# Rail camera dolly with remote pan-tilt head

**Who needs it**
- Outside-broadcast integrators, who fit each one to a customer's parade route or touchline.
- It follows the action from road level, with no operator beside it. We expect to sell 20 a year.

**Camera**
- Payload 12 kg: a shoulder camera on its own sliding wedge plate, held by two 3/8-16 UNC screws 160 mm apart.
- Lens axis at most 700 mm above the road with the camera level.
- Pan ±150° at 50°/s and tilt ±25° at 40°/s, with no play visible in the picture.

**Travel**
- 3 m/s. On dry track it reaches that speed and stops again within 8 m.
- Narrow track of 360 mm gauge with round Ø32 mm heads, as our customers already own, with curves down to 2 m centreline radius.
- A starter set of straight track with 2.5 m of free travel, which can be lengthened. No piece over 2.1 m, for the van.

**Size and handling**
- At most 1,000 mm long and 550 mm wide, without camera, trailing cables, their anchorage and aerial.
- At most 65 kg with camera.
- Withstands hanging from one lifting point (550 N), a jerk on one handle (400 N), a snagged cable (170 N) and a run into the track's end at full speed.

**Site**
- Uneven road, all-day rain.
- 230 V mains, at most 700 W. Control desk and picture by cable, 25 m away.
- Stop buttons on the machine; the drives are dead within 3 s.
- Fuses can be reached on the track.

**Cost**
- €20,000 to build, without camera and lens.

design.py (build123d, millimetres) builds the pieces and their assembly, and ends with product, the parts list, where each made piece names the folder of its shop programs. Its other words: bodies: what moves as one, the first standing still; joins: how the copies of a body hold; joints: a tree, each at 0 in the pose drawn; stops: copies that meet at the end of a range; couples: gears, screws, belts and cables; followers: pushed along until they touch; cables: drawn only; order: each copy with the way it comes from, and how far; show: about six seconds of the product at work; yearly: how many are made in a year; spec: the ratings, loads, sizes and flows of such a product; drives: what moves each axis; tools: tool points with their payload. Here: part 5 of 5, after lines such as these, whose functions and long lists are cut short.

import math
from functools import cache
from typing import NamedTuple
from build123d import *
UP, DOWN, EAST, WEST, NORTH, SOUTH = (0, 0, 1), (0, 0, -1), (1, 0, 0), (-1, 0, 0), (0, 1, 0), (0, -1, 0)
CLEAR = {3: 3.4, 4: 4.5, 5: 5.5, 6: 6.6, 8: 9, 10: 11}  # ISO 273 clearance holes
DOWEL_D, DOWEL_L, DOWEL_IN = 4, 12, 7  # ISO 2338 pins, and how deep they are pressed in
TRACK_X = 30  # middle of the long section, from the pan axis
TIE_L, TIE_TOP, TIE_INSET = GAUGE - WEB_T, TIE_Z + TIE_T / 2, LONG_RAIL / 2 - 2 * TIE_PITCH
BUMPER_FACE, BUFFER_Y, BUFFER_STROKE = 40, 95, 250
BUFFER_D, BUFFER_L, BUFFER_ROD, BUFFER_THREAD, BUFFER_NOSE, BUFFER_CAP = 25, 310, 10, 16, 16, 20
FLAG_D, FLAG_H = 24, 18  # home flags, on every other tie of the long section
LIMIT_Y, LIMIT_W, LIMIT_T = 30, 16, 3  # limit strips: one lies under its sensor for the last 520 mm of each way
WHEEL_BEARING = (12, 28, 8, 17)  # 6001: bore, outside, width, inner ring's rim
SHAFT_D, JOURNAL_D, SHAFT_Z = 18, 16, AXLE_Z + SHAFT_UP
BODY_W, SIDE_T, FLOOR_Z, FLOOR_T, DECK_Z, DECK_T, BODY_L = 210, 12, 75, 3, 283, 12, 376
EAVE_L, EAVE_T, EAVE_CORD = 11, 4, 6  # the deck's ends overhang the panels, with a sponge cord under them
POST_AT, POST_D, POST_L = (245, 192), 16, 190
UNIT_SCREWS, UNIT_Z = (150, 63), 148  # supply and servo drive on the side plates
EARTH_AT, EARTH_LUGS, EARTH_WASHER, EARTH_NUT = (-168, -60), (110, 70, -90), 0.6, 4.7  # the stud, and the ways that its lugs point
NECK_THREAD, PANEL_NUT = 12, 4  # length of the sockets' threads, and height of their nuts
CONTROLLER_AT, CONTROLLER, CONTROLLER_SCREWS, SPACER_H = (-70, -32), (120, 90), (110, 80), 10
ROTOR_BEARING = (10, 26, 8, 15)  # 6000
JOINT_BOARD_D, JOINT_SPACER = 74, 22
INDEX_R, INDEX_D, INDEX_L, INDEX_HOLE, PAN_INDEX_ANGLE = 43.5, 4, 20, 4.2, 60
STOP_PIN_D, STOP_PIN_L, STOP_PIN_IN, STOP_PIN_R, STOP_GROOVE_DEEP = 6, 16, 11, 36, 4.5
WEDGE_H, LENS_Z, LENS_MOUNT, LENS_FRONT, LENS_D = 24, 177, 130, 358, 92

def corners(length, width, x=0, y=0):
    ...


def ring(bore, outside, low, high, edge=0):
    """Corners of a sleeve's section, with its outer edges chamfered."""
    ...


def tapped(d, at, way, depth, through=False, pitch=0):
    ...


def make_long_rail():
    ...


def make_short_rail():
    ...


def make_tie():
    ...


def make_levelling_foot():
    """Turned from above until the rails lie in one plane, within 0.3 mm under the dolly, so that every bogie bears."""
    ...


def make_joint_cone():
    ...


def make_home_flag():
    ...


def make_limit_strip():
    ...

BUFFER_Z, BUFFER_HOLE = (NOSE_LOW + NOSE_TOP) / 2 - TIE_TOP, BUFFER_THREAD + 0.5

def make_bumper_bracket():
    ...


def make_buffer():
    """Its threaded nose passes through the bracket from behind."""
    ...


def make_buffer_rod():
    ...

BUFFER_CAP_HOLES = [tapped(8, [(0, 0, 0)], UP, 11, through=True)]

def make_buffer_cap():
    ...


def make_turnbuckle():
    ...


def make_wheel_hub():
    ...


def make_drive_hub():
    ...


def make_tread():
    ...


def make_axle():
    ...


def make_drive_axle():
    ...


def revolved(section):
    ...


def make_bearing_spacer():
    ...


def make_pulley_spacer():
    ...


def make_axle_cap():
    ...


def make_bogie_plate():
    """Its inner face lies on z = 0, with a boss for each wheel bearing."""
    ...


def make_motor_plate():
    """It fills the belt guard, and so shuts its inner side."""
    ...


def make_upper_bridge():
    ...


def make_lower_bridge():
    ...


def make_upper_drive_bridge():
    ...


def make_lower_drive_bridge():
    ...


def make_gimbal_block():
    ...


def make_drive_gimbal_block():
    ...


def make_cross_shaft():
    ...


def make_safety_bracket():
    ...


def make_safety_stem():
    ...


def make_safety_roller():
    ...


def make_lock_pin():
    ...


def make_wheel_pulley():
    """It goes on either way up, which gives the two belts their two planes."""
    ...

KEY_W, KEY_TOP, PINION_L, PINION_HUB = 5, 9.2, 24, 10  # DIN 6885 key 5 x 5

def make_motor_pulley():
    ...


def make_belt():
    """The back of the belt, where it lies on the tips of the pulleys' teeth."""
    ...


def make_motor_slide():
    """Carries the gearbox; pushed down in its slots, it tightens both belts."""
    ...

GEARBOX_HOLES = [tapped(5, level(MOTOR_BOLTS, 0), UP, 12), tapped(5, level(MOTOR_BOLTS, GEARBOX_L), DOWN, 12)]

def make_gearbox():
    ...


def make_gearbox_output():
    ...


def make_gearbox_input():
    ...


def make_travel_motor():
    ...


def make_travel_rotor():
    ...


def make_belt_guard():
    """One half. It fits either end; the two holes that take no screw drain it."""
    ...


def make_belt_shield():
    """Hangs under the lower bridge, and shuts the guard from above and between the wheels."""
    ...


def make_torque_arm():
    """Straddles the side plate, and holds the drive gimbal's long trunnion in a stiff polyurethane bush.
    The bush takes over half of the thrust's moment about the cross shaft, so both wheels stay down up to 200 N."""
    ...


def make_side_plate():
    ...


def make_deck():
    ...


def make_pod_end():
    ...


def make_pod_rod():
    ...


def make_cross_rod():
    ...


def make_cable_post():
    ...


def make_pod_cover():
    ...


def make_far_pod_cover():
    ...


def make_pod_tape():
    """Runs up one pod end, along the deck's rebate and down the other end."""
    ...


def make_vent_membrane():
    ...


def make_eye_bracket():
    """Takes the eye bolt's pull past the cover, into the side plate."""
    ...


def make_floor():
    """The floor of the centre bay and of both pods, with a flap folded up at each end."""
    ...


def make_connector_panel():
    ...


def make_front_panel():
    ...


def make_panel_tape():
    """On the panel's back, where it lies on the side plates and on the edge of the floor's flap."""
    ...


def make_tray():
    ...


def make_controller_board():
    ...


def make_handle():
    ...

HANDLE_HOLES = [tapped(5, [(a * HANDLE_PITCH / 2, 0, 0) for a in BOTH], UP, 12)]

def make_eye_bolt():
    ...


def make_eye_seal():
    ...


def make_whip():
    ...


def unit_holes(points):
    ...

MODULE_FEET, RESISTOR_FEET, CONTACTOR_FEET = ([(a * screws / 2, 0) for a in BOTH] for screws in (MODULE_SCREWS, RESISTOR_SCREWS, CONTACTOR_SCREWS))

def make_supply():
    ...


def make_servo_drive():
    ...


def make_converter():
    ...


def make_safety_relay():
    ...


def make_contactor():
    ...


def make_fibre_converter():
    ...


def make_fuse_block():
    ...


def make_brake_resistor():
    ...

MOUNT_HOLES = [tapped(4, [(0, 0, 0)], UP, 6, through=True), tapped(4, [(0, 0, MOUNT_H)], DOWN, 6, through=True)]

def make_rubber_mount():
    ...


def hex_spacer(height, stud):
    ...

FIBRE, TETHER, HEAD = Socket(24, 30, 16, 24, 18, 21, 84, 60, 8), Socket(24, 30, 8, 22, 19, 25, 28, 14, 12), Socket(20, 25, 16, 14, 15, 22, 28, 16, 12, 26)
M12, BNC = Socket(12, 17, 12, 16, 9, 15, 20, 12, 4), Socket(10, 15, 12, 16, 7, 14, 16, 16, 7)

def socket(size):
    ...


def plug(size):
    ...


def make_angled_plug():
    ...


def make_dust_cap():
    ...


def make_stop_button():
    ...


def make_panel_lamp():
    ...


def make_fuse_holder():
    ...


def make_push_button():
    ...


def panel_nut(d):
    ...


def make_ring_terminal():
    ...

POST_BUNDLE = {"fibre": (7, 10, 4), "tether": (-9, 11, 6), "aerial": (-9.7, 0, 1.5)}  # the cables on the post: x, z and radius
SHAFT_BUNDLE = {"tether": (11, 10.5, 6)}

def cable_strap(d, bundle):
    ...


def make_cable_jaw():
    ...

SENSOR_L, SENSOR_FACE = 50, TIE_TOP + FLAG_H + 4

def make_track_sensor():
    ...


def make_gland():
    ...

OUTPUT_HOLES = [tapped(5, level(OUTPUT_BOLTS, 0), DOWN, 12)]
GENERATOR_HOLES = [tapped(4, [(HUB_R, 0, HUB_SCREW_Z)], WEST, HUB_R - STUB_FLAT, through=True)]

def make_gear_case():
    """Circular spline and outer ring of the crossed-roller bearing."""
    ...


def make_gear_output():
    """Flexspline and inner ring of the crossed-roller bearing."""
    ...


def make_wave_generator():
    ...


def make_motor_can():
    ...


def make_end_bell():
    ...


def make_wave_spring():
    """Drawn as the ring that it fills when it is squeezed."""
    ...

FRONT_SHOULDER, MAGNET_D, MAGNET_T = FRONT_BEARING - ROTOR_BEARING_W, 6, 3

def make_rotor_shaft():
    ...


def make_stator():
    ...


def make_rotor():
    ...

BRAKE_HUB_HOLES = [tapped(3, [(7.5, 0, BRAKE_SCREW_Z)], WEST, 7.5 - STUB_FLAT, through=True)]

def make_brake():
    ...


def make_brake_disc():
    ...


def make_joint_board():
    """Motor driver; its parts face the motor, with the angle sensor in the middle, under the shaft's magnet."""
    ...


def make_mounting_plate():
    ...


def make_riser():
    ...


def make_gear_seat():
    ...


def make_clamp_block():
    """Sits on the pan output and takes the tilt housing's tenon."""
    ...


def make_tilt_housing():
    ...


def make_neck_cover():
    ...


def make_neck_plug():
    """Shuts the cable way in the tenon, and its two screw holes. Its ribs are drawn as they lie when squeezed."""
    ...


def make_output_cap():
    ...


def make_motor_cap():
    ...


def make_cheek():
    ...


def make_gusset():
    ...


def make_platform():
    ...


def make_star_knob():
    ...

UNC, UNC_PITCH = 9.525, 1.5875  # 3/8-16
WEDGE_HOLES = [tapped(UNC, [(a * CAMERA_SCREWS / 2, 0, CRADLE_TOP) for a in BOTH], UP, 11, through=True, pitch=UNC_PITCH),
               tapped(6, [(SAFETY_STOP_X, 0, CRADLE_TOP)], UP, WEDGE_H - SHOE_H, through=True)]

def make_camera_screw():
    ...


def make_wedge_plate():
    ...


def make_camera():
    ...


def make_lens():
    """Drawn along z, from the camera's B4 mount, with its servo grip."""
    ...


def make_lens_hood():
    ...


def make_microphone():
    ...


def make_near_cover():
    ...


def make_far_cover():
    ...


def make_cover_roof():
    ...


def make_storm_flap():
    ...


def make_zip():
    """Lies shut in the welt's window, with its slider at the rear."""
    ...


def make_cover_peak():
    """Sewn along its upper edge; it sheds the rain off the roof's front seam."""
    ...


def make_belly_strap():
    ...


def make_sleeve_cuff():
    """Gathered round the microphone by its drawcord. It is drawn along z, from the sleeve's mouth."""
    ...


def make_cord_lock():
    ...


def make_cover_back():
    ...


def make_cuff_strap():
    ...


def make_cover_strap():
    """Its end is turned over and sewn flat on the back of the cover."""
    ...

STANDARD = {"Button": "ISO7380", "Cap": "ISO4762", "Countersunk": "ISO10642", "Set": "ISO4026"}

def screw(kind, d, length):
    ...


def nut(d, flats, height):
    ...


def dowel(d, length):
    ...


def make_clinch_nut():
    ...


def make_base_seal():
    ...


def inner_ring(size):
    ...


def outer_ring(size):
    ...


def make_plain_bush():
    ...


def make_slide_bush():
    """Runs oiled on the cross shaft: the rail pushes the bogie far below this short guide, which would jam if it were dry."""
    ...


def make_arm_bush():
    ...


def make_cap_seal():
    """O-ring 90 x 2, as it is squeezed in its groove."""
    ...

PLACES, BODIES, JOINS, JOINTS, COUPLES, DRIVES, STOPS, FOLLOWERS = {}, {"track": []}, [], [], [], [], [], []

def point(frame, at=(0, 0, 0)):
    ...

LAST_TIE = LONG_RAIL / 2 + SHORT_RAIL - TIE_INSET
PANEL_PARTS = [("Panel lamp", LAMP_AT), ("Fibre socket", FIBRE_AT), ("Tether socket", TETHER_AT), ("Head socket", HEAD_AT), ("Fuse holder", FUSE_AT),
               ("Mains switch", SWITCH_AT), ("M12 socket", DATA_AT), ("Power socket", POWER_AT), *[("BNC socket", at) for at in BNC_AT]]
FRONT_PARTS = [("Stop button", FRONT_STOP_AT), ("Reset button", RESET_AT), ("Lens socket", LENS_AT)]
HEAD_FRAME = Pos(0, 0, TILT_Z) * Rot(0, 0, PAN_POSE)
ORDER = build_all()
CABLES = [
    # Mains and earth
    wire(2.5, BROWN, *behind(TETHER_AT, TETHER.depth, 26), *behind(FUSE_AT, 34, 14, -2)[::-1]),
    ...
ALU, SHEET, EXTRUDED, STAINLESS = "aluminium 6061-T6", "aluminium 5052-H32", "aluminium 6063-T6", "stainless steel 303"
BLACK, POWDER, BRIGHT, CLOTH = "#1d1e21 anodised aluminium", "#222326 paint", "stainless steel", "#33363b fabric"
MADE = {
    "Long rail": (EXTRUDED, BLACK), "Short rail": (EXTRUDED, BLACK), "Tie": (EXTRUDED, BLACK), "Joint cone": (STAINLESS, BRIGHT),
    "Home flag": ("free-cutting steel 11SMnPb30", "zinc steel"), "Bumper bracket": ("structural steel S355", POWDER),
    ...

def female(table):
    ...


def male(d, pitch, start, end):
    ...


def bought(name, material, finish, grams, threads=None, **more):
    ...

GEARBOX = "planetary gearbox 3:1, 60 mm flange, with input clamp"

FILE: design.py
TRAVEL_MOTOR = "brushless servo motor 48 V 400 W 1.27 N m, 3000 rpm rated and 4000 top, with encoder and 24 V holding brake"
STRAIN_WAVE = "strain wave reducer unit size 17, 100:1, 31 N m rated, with crossed-roller bearing and lip seal"
FRAMELESS = "frameless brushless motor 50 x 20, 48 V, 0.45 N m at 1.8 A"
BRAKE = "spring-applied brake 48 V 5 W 0.32 N m"
BUFFER = "hydraulic buffer 25 x 250 with return spring, 700 N, 150 J, to 3.5 m/s, with M16 x 1.5 nose"
BOUGHT = {
    # Screws go in with medium thread-locking compound, except those on toothed washers.
    **{name: {"bought": f"{STANDARD[name.split()[0]]} {name.split()[-1]}", "finish": BRIGHT} for name in PLACES if name.split()[0] in STANDARD and name.split()[1] == "screw"},
    **{name: {"bought": size} for name, size in {
        "Buffer nut": "ISO4035 M16x1.5", "Jaw nut": "ISO4032 M5", "Earth nut": "ISO4032 M5", "Sensor nut": "ISO4035 M12x1", "Gland nut": "ISO4035 M16x1.5", "Washer M6": "ISO7089 M6", "Cable gland": "GLAND M16",
        "Wheel bearing inner": "BEARING 6001", "Wheel bearing outer": "BEARING 6001", "Rotor bearing inner": "BEARING 6000", "Rotor bearing outer": "BEARING 6000",
        "Dowel": "ISO2338 4x12", "Stop pin": "ISO2338 6x16", "Clinch nut": "CLINCH M4", "Base seal": "ORING 100x2", "Index magnet": "MAGNET 6x3",
        "Sensor magnet": "MAGNET 6x3"}.items()},  # magnetised across its diameter
    **{f"Panel nut M{d}": bought(f"panel nut M{d} x {pitch}", "brass C360", "chrome", d / 4, female([tapped(d, [(0, 0, 0)], UP, PANEL_NUT, pitch=pitch)])) for _, (_, _, d, pitch) in PANEL_PARTS + FRONT_PARTS},
    "Small toothed washer": bought("toothed lock washer DIN 6798 A M4", "spring steel", "zinc steel", 0.2),
    "Large toothed washer": bought("toothed lock washer DIN 6798 A M6", "spring steel", "zinc steel", 0.4),
    "Ring terminal": bought("crimp ring terminal M5, 1.5 mm2", "copper", "tin", 1),
    "Wave spring": bought("wave spring washer for a 6000 bearing, free height 2.5", "spring steel", "steel", 0.5),
    "Neck plug": bought("ribbed sealing plug 32", "LDPE", "black plastic", 5),
    "Cable strap": bought("hook-and-loop strap 16 mm", "fabric", "black fabric", 3),
    "Shaft strap": bought("short hook-and-loop strap 16 mm", "fabric", "black fabric", 2),
    "Pod tape": bought("self-adhesive closed-cell EPDM sponge tape 10 x 3, 880 long", "foam", "black rubber", 5),
    "Panel tape": bought("self-adhesive closed-cell EPDM sponge tape 10 x 3, 370 long", "foam", "black rubber", 2),
    "Eave cord": bought("closed-cell EPDM sponge cord 6", "foam", "black rubber", 2),
    "Vent membrane": bought("self-adhesive vent membrane 50 x 32, IP67", "fabric", "white fabric", 0.5),
    "Fuse block": bought("fuse block, six separate ways, with 58 V blade fuses 15, 5, 3, 3, 3 and 3 A", "PA6 V0", "black plastic", 100, female(unit_holes(MODULE_FEET))),
    "Toothed washer": bought("toothed lock washer DIN 6798 A M5", "spring steel", "zinc steel", 0.3),
    "Shaft washer": bought("wide washer ISO 7093 M6", "stainless steel 304", BRIGHT, 3),
    "Buffer": bought(BUFFER, ALU, BLACK, 280, male(BUFFER_THREAD, 1.5, 0, BUFFER_NOSE)),
    "Buffer rod": bought(BUFFER, "steel C45", "chrome", 190, male(8, 1.25, BUFFER_NOSE + BUFFER_STROKE, BUFFER_NOSE + BUFFER_STROKE + 10)),
    "Buffer cap": bought("impact cap 25, M8", "PA6-GF30", "black plastic", 12, female(BUFFER_CAP_HOLES)),
    "Levelling foot": bought("levelling foot 25 with M8 x 20 stud and hexagon socket", "stainless steel 304", "black plastic", 10, male(8, 1.25, 4, TIE_TOP)),
    "Strip spacer": bought("round spacer 10 x 15 for M4", ALU, "aluminium", 3),
    "Turnbuckle": bought("turnbuckle M5, eye and eye", "stainless steel 316", BRIGHT, 70),
    "Plain bush": bought("flanged plain bush 12 x 14 x 12, bore E10 as fitted", "acetal (POM)", "dark grey plastic", 1),
    "Slide bush": bought("flanged plain bush 16 x 18 x 17, bore E10 as fitted, PTFE-filled, oiled", "acetal (POM)", "dark grey plastic", 2),
    "Arm bush": bought("flanged polyurethane bush 12 x 24 x 13, 90 Shore A, 2400 N/mm across", "TPU", "black rubber", 5),
    "Lock pin": bought("ball-lock pin 5 x 80", "stainless steel 304", BRIGHT, 30),
    "Motor pulley": bought("double timing pulley HTD 5M, 24 teeth, bore 14 with keyway", ALU, "aluminium", 65, female([tapped(4, [(-13, 0, PINION_L + PINION_HUB / 2)], EAST, 6)])),
    "Belt": bought("timing belt HTD 310-5M-9", "rubber CR", "black rubber", 11),
    "Gearbox": bought(GEARBOX, "steel C45", "steel", 620, female(GEARBOX_HOLES)),
    "Gearbox output": bought(GEARBOX, "steel C45", "steel", 250), "Gearbox input": bought(GEARBOX, "steel C45", "steel", 50),
    "Travel motor": bought(TRAVEL_MOTOR, ALU, "black paint", 1300), "Travel rotor": bought(TRAVEL_MOTOR, "steel C45", "steel", 400),
    "Handle": bought("bow handle 100 x 45, M5", ALU, "aluminium", 33, female(HANDLE_HOLES)),
    "Eye seal": bought("bonded seal M8, steel ring with NBR lip", "rubber NBR", "black rubber", 1),
    "Eye bolt": bought("eye bolt DIN 580 M8", "stainless steel 304", BRIGHT, 50, male(8, 1.25, 0, -13)),
    "Whip aerial": bought("whip aerial 433 MHz with M8 stud", "stainless steel 304", "black plastic", 25, male(8, 1.25, 0, -12)),
    "Supply": bought("enclosed power supply 230 V AC to 48 V 750 W, cooled through its base, with covered terminals", SHEET, "aluminium", 1400, female(unit_holes(corners(*UNIT_SCREWS)))),
    "Servo drive": bought("servo drive 48 V 12 A, 30 A peak, CANopen, with STO, quick-stop and limit inputs, brake output and chopper", SHEET, "black paint", 650, female(unit_holes(corners(*UNIT_SCREWS)))),
    "Brake resistor": bought("aluminium-clad brake resistor 10 ohm 100 W", EXTRUDED, "aluminium", 200, female(unit_holes(RESISTOR_FEET))),
    "Converter 24 V": bought("DC converter 48 V to 24 V 60 W", SHEET, "aluminium", 260, female(unit_holes(MODULE_FEET))),
    "Converter 12 V": bought("DC converter 48 V to 12 V 100 W", SHEET, "aluminium", 280, female(unit_holes(MODULE_FEET))),
    "Safety relay": bought("two-channel safety relay 24 V with monitored reset, instant and 2 s delayed 6 A contacts", "PA6 V0", "yellow plastic", 320, female(unit_holes(MODULE_FEET))),
    "Contactor": bought("sealed DC contactor 48 V 50 A, makes 300 A, 24 V coil, with mirror contact", "PA6 V0", "black plastic", 120, female(unit_holes(CONTACTOR_FEET))),
    "Fibre converter": bought("fibre converter 12 V 6 W for 3G-SDI, sync, Ethernet and RS-422", SHEET, "black paint", 220, female(unit_holes(MODULE_FEET))),
    "Rubber mount": bought("rubber mount 15 x 15, M4 both ends", "rubber NR", "black rubber", 7, female(MOUNT_HOLES)),
    "Board spacer": bought("hexagon spacer M3 x 10", "brass C360", "brass", 2, female([tapped(3, [(0, 0, SPACER_H)], DOWN, SPACER_H)])),
    "Joint spacer": bought("hexagon spacer M3 x 22 with stud", "brass C360", "brass", 4, male(3, 0.5, 0, -6) + female([tapped(3, [(0, 0, JOINT_SPACER)], DOWN, 8)])),
    "Home sensor": bought("inductive sensor M12, 24 V, 8 mm range", "brass C360", "chrome", 25, male(12, 1, SENSOR_L, 0)),
    "Limit sensor": bought("inductive sensor M12, 24 V, 8 mm range, normally closed", "brass C360", "chrome", 25, male(12, 1, SENSOR_L, 0)),
    "Index sensor": bought("Hall sensor in a smooth barrel 4 x 20, 3.3 V, open collector", "stainless steel 304", BRIGHT, 2),
    "Panel lamp": bought("red LED panel lamp 10 mm", "PC V0", "#b3201c plastic", 4, male(10, 0.75, 0, -NECK_THREAD)),
    "Reset button": bought("push button 16 mm, one make contact 24 V 2 A", "stainless steel 304", BRIGHT, 20, male(16, 1, 0, -NECK_THREAD)),
    "Stop button": bought("emergency stop button 22 mm with 40 mm head, two break contacts 24 V 2 A", "PC V0", "#b3201c plastic", 30, male(22, 1, 0, -NECK_THREAD)),
    "Fuse holder": bought("panel fuse holder 5 x 20 with fuse T 6.3 A 250 V", "PBT-GF30 V0", "black plastic", 10, male(12, 1, 0, -NECK_THREAD)),
    "Mains switch": bought("latching push switch 16 mm, two poles, 250 V 10 A", "stainless steel 304", BRIGHT, 20, male(16, 1, 0, -NECK_THREAD)),
    "Fibre socket": bought("hybrid fibre camera socket SMPTE 304", "stainless steel 304", BRIGHT, 70, male(24, 1, 0, -NECK_THREAD)),
    "Fibre plug": bought("hybrid fibre camera plug SMPTE 304", "stainless steel 304", "black rubber", 150),
    "Dust cap": bought("dust cap for the fibre plug, on a lanyard", "TPE", "black rubber", 4),
    "Tether socket": bought("round inlet M24, mains 250 V 16 A with leading earth, RS-485 and stop loop", "brass C360", "chrome", 60, male(24, 1, 0, -NECK_THREAD)),
    "Tether plug": bought("round coupler for the M24 inlet", "PA6-GF30 V0", "black plastic", 60),
    "Head socket": bought("round socket M20, 8 poles 60 V 7 A", "brass C360", "chrome", 40, male(20, 1, 0, -NECK_THREAD)),
    "Head plug": bought("round plug for the M20 socket", "PA6-GF30", "black plastic", 45),
    "Angled plug": bought("angled plug for the M20 socket", "PA6-GF30", "black plastic", 50),
    "M12 socket": bought("M12 panel socket, D-coded", "brass C360", "chrome", 15, male(12, 1, 0, -NECK_THREAD)), "M12 plug": bought("M12 plug, D-coded", "brass C360", "chrome", 20),
    "Power socket": bought("M12 panel socket, T-coded, 63 V 12 A", "brass C360", "chrome", 15, male(12, 1, 0, -NECK_THREAD)), "Power plug": bought("M12 plug, T-coded", "brass C360", "chrome", 20),
    "Lens socket": bought("M12 panel socket, A-coded", "brass C360", "chrome", 15, male(12, 1, 0, -NECK_THREAD)), "Lens plug": bought("M12 plug, A-coded", "brass C360", "chrome", 20),
    "BNC socket": bought("BNC panel socket 75 ohm", "brass C360", "chrome", 12, male(10, 0.75, 0, -NECK_THREAD)), "BNC plug": bought("BNC plug 75 ohm", "brass C360", "chrome", 15),
    "Gear case": bought(STRAIN_WAVE, "alloy steel 42CrMo4", "steel", 400), "Gear output": bought(STRAIN_WAVE, "alloy steel 42CrMo4", "steel", 210, female(OUTPUT_HOLES)),
    "Wave generator": bought(STRAIN_WAVE, "alloy steel 42CrMo4", "steel", 70, female(GENERATOR_HOLES)),
    "Stator": bought(FRAMELESS, "electrical steel M270-35A", "copper", 180), "Rotor": bought(FRAMELESS, "steel C45", "steel", 65),
    "Brake": bought(BRAKE, "steel C45", "steel", 85), "Brake disc": bought(BRAKE, "steel C45", "steel", 15, female(BRAKE_HUB_HOLES)),
    "Cap seal": bought("O-ring 90 x 2", "rubber EPDM", "black rubber", 1),
    "Star knob": bought("star knob 30 with M6 x 25 stud", "PA6-GF30", "#e8482a plastic", 14, male(6, 1, 0, -25)),
    "Camera screw": bought("camera screw 3/8-16 UNC x 16", "stainless steel 304", BRIGHT, 18, male(UNC, UNC_PITCH, 0, -16)),
    "Wedge plate": bought("sliding wedge clamp for shoulder cameras, 80 mm of balance, with side lever", "aluminium A380", "black paint", 900, female(WEDGE_HOLES)),
    "Camera": bought("broadcast shoulder camera 12 V 60 W, with lens and microphone clamp", "aluminium A380", "dark grey paint", 6500),
    "Lens": bought("wide zoom lens, B4 mount, with servo grip", ALU, "black paint", 2300),
    "Lens hood": bought("rubber lens hood with clamp ring", "TPE", "#131315 plastic", 160),
    # The cuff is gathered by hand from a strip of lining, by whoever sews the cover
    "Sleeve cuff": bought("gathered fabric cuff 100 mm with drawcord", "fabric", "#565c62 fabric", 12),
    "Cord lock": bought("cord lock for 3 mm cord", "acetal (POM)", "black plastic", 2),
    "Cuff strap": bought("hook-and-loop band 10 mm", "fabric", CLOTH, 4),
    "Zip": bought("water-repellent coil zip, 230 long", "fabric", "black fabric", 6),
    "Belly strap": bought("hook-and-loop strap 25 mm, in two halves", "fabric", CLOTH, 4),
    "Microphone": bought("shotgun microphone with foam windshield", ALU, "#27272a rubber", 160),
}


def copies(name, shape):
    return [at * shape for at in PLACES[name]]


if __name__ == "__main__":
    assembly = Compound(children=[
        *copies("Long rail", make_long_rail()),  # Long rail
        *copies("Tie", make_tie()),  # Tie
        *copies("Levelling foot", make_levelling_foot()),  # Levelling foot
        *copies("Joint cone", make_joint_cone()),  # Joint cone
        *copies("Home flag", make_home_flag()),  # Home flag
        *copies("Short rail", make_short_rail()),  # Short rail
        *copies("Strip spacer", revolved(ring(CLEAR[4], 10, 0, FLAG_H - LIMIT_T))),  # Strip spacer
        *copies("Limit strip", make_limit_strip()),  # Limit strip
        *copies("Turnbuckle", make_turnbuckle()),  # Turnbuckle
        *copies("Floor", make_floor()),  # Floor
        *copies("Clinch nut", make_clinch_nut()),  # Clinch nut
        *copies("Contactor", make_contactor()),  # Contactor
        *copies("Brake resistor", make_brake_resistor()),  # Brake resistor
        *copies("Toothed washer", revolved(ring(5.3, 10, 0, EARTH_WASHER))),  # Toothed washer
        *copies("Earth nut", nut(5, 8, EARTH_NUT)),  # Earth nut
        *copies("Ring terminal", make_ring_terminal()),  # Ring terminal
        *copies("Home sensor", make_track_sensor()),  # Home sensor
        *copies("Limit sensor", make_track_sensor()),  # Limit sensor
        *copies("Sensor nut", nut(12, 18, 6)),  # Sensor nut
        *copies("Cable gland", make_gland()),  # Cable gland
        *copies("Gland nut", nut(16, 24, 8)),  # Gland nut
        *copies("Tray", make_tray()),  # Tray
        *copies("Safety relay", make_safety_relay()),  # Safety relay
        *copies("Converter 24 V", make_converter()),  # Converter 24 V
        *copies("Converter 12 V", make_converter()),  # Converter 12 V
        *copies("Fuse block", make_fuse_block()),  # Fuse block
        *copies("Fibre converter", make_fibre_converter()),  # Fibre converter
        *copies("Board spacer", hex_spacer(SPACER_H, 0)),  # Board spacer
        *copies("Controller board", make_controller_board()),  # Controller board
        *copies("Rubber mount", make_rubber_mount()),  # Rubber mount
        *copies("Side plate", make_side_plate()),  # Side plate
        *copies("Supply", make_supply()),  # Supply
        *copies("Pod end", make_pod_end()),  # Pod end
        *copies("Handle", make_handle()),  # Handle
        *copies("Eye bracket", make_eye_bracket()),  # Eye bracket
        *copies("Pod rod", make_pod_rod()),  # Pod rod
        *copies("Servo drive", make_servo_drive()),  # Servo drive
        *copies("Cross rod", make_cross_rod()),  # Cross rod
        *copies("Cross shaft", make_cross_shaft()),  # Cross shaft
        *copies("Cable post", make_cable_post()),  # Cable post
        *copies("Whip aerial", make_whip()),  # Whip aerial
        *copies("Cable strap", cable_strap(POST_D, POST_BUNDLE)),  # Cable strap
        *copies("Shaft strap", cable_strap(SHAFT_D, SHAFT_BUNDLE)),  # Shaft strap
        *copies("Cable jaw", make_cable_jaw()),  # Cable jaw
        *copies("Jaw nut", nut(5, 8, EARTH_NUT)),  # Jaw nut
        *copies("Deck", make_deck()),  # Deck
        *copies("Eave cord", revolved(ring(0, EAVE_CORD, 0, BODY_W))),  # Eave cord
        *copies("Base seal", make_base_seal()),  # Base seal
        *copies("Connector panel", make_connector_panel()),  # Connector panel
        *copies("Panel tape", make_panel_tape()),  # Panel tape
        *copies("Panel lamp", make_panel_lamp()),  # Panel lamp
        *copies("Stop button", make_stop_button()),  # Stop button
        *copies("Fibre socket", socket(FIBRE)),  # Fibre socket

        *copies("Tether socket", socket(TETHER)),  # Tether socket
        *copies("Head socket", socket(HEAD)),  # Head socket
        *copies("Fuse holder", make_fuse_holder()),  # Fuse holder
        *copies("Mains switch", make_push_button()),  # Mains switch
        *copies("M12 socket", socket(M12)),  # M12 socket
        *copies("Power socket", socket(M12)),  # Power socket
        *copies("BNC socket", socket(BNC)),  # BNC socket
        *copies("Panel nut M22", panel_nut(22)),  # Panel nut M22
        *copies("Panel nut M24", panel_nut(24)),  # Panel nut M24
        *copies("Panel nut M20", panel_nut(20)),  # Panel nut M20
        *copies("Panel nut M12", panel_nut(12)),  # Panel nut M12
        *copies("Panel nut M16", panel_nut(16)),  # Panel nut M16
        *copies("Panel nut M10", panel_nut(10)),  # Panel nut M10
        *copies("Front panel", make_front_panel()),  # Front panel
        *copies("Reset button", make_push_button()),  # Reset button
        *copies("Lens socket", socket(M12)),  # Lens socket
        *copies("Pod tape", make_pod_tape()),  # Pod tape
        *copies("Pod cover", make_pod_cover()),  # Pod cover
        *copies("Vent membrane", make_vent_membrane()),  # Vent membrane
        *copies("Far pod cover", make_far_pod_cover()),  # Far pod cover
        *copies("Eye seal", make_eye_seal()),  # Eye seal
        *copies("Eye bolt", make_eye_bolt()),  # Eye bolt
        *copies("Small toothed washer", revolved(ring(4.3, 8, 0, EARTH_WASHER))),  # Small toothed washer
        *copies("Large toothed washer", revolved(ring(6.4, 11, 0, EARTH_WASHER))),  # Large toothed washer
        *copies("Gimbal block", make_gimbal_block()),  # Gimbal block
        *copies("Slide bush", make_slide_bush()),  # Slide bush
        *copies("Upper bridge", make_upper_bridge()),  # Upper bridge
        *copies("Plain bush", make_plain_bush()),  # Plain bush
        *copies("Dowel", dowel(DOWEL_D, DOWEL_L)),  # Dowel
        *copies("Lower bridge", make_lower_bridge()),  # Lower bridge
        *copies("Bogie plate", make_bogie_plate()),  # Bogie plate
        *copies("Wheel hub", make_wheel_hub()),  # Wheel hub
        *copies("Tread", make_tread()),  # Tread
        *copies("Wheel bearing outer", outer_ring(WHEEL_BEARING)),  # Wheel bearing outer
        *copies("Wheel bearing inner", inner_ring(WHEEL_BEARING)),  # Wheel bearing inner
        *copies("Bearing spacer", make_bearing_spacer()),  # Bearing spacer
        *copies("Axle", make_axle()),  # Axle
        *copies("Axle cap", make_axle_cap()),  # Axle cap
        *copies("Safety bracket", make_safety_bracket()),  # Safety bracket
        *copies("Drive gimbal block", make_drive_gimbal_block()),  # Drive gimbal block
        *copies("Upper drive bridge", make_upper_drive_bridge()),  # Upper drive bridge
        *copies("Lower drive bridge", make_lower_drive_bridge()),  # Lower drive bridge
        *copies("Drive hub", make_drive_hub()),  # Drive hub
        *copies("Drive axle", make_drive_axle()),  # Drive axle
        *copies("Wheel pulley", make_wheel_pulley()),  # Wheel pulley
        *copies("Pulley spacer", make_pulley_spacer()),  # Pulley spacer
        *copies("Belt shield", make_belt_shield()),  # Belt shield
        *copies("Motor plate", make_motor_plate()),  # Motor plate
        *copies("Gearbox", make_gearbox()),  # Gearbox
        *copies("Gearbox output", make_gearbox_output()),  # Gearbox output
        *copies("Gearbox input", make_gearbox_input()),  # Gearbox input
        *copies("Motor slide", make_motor_slide()),  # Motor slide
        *copies("Motor pulley", make_motor_pulley()),  # Motor pulley
        *copies("Travel motor", make_travel_motor()),  # Travel motor
        *copies("Travel rotor", make_travel_rotor()),  # Travel rotor
        *copies("Washer M6", revolved(ring(6.4, 12, 0, 1.6))),  # Washer M6
        *copies("Belt", make_belt()),  # Belt
        *copies("Belt guard", make_belt_guard()),  # Belt guard
        *copies("Shaft washer", revolved(ring(6.4, 18, 0, 1.6))),  # Shaft washer
        *copies("Torque arm", make_torque_arm()),  # Torque arm
        *copies("Arm bush", make_arm_bush()),  # Arm bush
        *copies("Safety stem", make_safety_stem()),  # Safety stem
        *copies("Safety roller", make_safety_roller()),  # Safety roller
        *copies("Lock pin", make_lock_pin()),  # Lock pin
        *copies("Bumper bracket", make_bumper_bracket()),  # Bumper bracket
        *copies("Buffer", make_buffer()),  # Buffer
        *copies("Buffer rod", make_buffer_rod()),  # Buffer rod
        *copies("Buffer nut", nut(BUFFER_THREAD, 24, 8)),  # Buffer nut
        *copies("Buffer cap", make_buffer_cap()),  # Buffer cap
        *copies("Gear seat", make_gear_seat()),  # Gear seat
        *copies("Index sensor", revolved(ring(0, INDEX_D, 0, INDEX_L, 0.3))),  # Index sensor
        *copies("Stop pin", dowel(STOP_PIN_D, STOP_PIN_L)),  # Stop pin
        *copies("Motor can", make_motor_can()),  # Motor can
        *copies("Rotor bearing outer", outer_ring(ROTOR_BEARING)),  # Rotor bearing outer
        *copies("Rotor bearing inner", inner_ring(ROTOR_BEARING)),  # Rotor bearing inner
        *copies("Stator", make_stator()),  # Stator
        *copies("Rotor shaft", make_rotor_shaft()),  # Rotor shaft
        *copies("Rotor", make_rotor()),  # Rotor
        *copies("Sensor magnet", revolved(ring(0, MAGNET_D, 0, MAGNET_T, 0.2))),  # Sensor magnet
        *copies("End bell", make_end_bell()),  # End bell
        *copies("Wave spring", make_wave_spring()),  # Wave spring
        *copies("Brake", make_brake()),  # Brake
        *copies("Brake disc", make_brake_disc()),  # Brake disc
        *copies("Gear case", make_gear_case()),  # Gear case
        *copies("Gear output", make_gear_output()),  # Gear output
        *copies("Wave generator", make_wave_generator()),  # Wave generator
        *copies("Joint spacer", hex_spacer(JOINT_SPACER, 6)),  # Joint spacer
        *copies("Joint board", make_joint_board()),  # Joint board
        *copies("Riser", make_riser()),  # Riser
        *copies("Mounting plate", make_mounting_plate()),  # Mounting plate
        *copies("Clamp block", make_clamp_block()),  # Clamp block
        *copies("Index magnet", revolved(ring(0, MAGNET_D, 0, MAGNET_T, 0.2))),  # Index magnet
        *copies("Tilt housing", make_tilt_housing()),  # Tilt housing
        *copies("Neck plug", make_neck_plug()),  # Neck plug
        *copies("Neck cover", make_neck_cover()),  # Neck cover
        *copies("Cap seal", make_cap_seal()),  # Cap seal
        *copies("Cheek", make_cheek()),  # Cheek
        *copies("Motor cap", make_motor_cap()),  # Motor cap
        *copies("Output cap", make_output_cap()),  # Output cap
        *copies("Platform", make_platform()),  # Platform
        *copies("Gusset", make_gusset()),  # Gusset
        *copies("Wedge plate", make_wedge_plate()),  # Wedge plate
        *copies("Camera screw", make_camera_screw()),  # Camera screw
        *copies("Star knob", make_star_knob()),  # Star knob
        *copies("Fibre plug", plug(FIBRE)),  # Fibre plug
        *copies("Tether plug", plug(TETHER)),  # Tether plug
        *copies("Angled plug", make_angled_plug()),  # Angled plug
        *copies("M12 plug", plug(M12)),  # M12 plug
        *copies("Power plug", plug(M12)),  # Power plug
        *copies("BNC plug", plug(BNC)),  # BNC plug
        *copies("Head plug", plug(HEAD)),  # Head plug
        *copies("Lens plug", plug(M12)),  # Lens plug
        *copies("Dust cap", make_dust_cap()),  # Dust cap
        *copies("Camera", make_camera()),  # Camera
        *copies("Lens", make_lens()),  # Lens
        *copies("Lens hood", make_lens_hood()),  # Lens hood
        *copies("Near cover", make_near_cover()),  # Near cover
        *copies("Far cover", make_far_cover()),  # Far cover
        *copies("Cover roof", make_cover_roof()),  # Cover roof
        *copies("Storm flap", make_storm_flap()),  # Storm flap
        *copies("Sleeve cuff", make_sleeve_cuff()),  # Sleeve cuff
        *copies("Cord lock", make_cord_lock()),  # Cord lock
        *copies("Zip", make_zip()),  # Zip
        *copies("Cover peak", make_cover_peak()),  # Cover peak
        *copies("Belly strap", make_belly_strap()),  # Belly strap
        *copies("Cover back", make_cover_back()),  # Cover back
        *copies("Cover strap", make_cover_strap()),  # Cover strap
        *copies("Cuff strap", make_cuff_strap()),  # Cuff strap
        *copies("Microphone", make_microphone()),  # Microphone
        *copies("Button screw M3x6", screw("Button", 3, 6)),  # Button screw M3x6
        *copies("Button screw M4x8", screw("Button", 4, 8)),  # Button screw M4x8
        *copies("Button screw M4x10", screw("Button", 4, 10)),  # Button screw M4x10
        *copies("Button screw M4x12", screw("Button", 4, 12)),  # Button screw M4x12
        *copies("Button screw M4x16", screw("Button", 4, 16)),  # Button screw M4x16
        *copies("Button screw M5x10", screw("Button", 5, 10)),  # Button screw M5x10
        *copies("Button screw M5x12", screw("Button", 5, 12)),  # Button screw M5x12
        *copies("Button screw M5x16", screw("Button", 5, 16)),  # Button screw M5x16
        *copies("Button screw M5x20", screw("Button", 5, 20)),  # Button screw M5x20
        *copies("Button screw M5x25", screw("Button", 5, 25)),  # Button screw M5x25
        *copies("Button screw M6x12", screw("Button", 6, 12)),  # Button screw M6x12
        *copies("Button screw M6x16", screw("Button", 6, 16)),  # Button screw M6x16
        *copies("Button screw M6x20", screw("Button", 6, 20)),  # Button screw M6x20
        *copies("Button screw M6x25", screw("Button", 6, 25)),  # Button screw M6x25
        *copies("Button screw M6x30", screw("Button", 6, 30)),  # Button screw M6x30
        *copies("Cap screw M3x16", screw("Cap", 3, 16)),  # Cap screw M3x16
        *copies("Cap screw M3x20", screw("Cap", 3, 20)),  # Cap screw M3x20
        *copies("Cap screw M4x25", screw("Cap", 4, 25)),  # Cap screw M4x25
        *copies("Cap screw M4x30", screw("Cap", 4, 30)),  # Cap screw M4x30
        *copies("Cap screw M4x50", screw("Cap", 4, 50)),  # Cap screw M4x50
        *copies("Cap screw M5x16", screw("Cap", 5, 16)),  # Cap screw M5x16
        *copies("Cap screw M5x20", screw("Cap", 5, 20)),  # Cap screw M5x20
        *copies("Cap screw M5x35", screw("Cap", 5, 35)),  # Cap screw M5x35
        *copies("Cap screw M6x16", screw("Cap", 6, 16)),  # Cap screw M6x16
        *copies("Cap screw M6x20", screw("Cap", 6, 20)),  # Cap screw M6x20
        *copies("Cap screw M8x25", screw("Cap", 8, 25)),  # Cap screw M8x25
        *copies("Cap screw M10x16", screw("Cap", 10, 16)),  # Cap screw M10x16
        *copies("Countersunk screw M4x20", screw("Countersunk", 4, 20)),  # Countersunk screw M4x20
        *copies("Countersunk screw M4x25", screw("Countersunk", 4, 25)),  # Countersunk screw M4x25
        *copies("Countersunk screw M5x16", screw("Countersunk", 5, 16)),  # Countersunk screw M5x16
        *copies("Set screw M3x4", screw("Set", 3, 4)),  # Set screw M3x4
        *copies("Set screw M4x5", screw("Set", 4, 5)),  # Set screw M4x5
        *copies("Set screw M4x12", screw("Set", 4, 12)),  # Set screw M4x12
        *copies("Set screw M6x12", screw("Set", 6, 12)),  # Set screw M6x12
    ])

product = {
    "name": "Rail camera dolly with pan-tilt head",
    "yearly": 20,
    "pieces": {**{name: {"folder": name.lower().replace(" ", "_"), "material": material, "finish": finish} for name, (material, finish) in MADE.items()}, **BOUGHT},
    "bodies": BODIES,
    "joins": JOINS,
    "joints": JOINTS,
    "stops": STOPS,
    "followers": FOLLOWERS,
    "couples": COUPLES,
    "drives": DRIVES,
    "tools": [{"on": "Platform-1", "at": point(HEAD_FRAME, (0, 0, LENS_Z)), "payload_kg": 12}],
    "cables": CABLES,
    "order": ORDER,
    "show": [{"move": {"travel": -800, "pan": 60, "tilt": 15}, "seconds": 1.8}, {"move": {"travel": 900, "pan": -60, "tilt": -20}, "seconds": 3},
             {"move": {"travel": 0, "pan": 0, "tilt": 0}, "seconds": 2}],
    # Loads: the dolly running into a bumper, hanging on one eye bolt, jerked by a handle, and its tether snagging.
    "spec": {"grams": 84000, "volts": 230, "watts": 700,
             "loads": [{"on": "Bumper bracket-2", "newtons": 1400, "way": list(EAST), "at": [TRACK_X + LAST_TIE - BUMPER_FACE, 0, TIE_TOP + BUFFER_Z]},
                       {"on": "Eye bolt-1", "newtons": 550, "way": list(UP)}, {"on": "Handle-1", "newtons": 400, "way": list(UP)},
                       {"on": "Cable post-1", "newtons": 170, "way": list(EAST)}]},
}
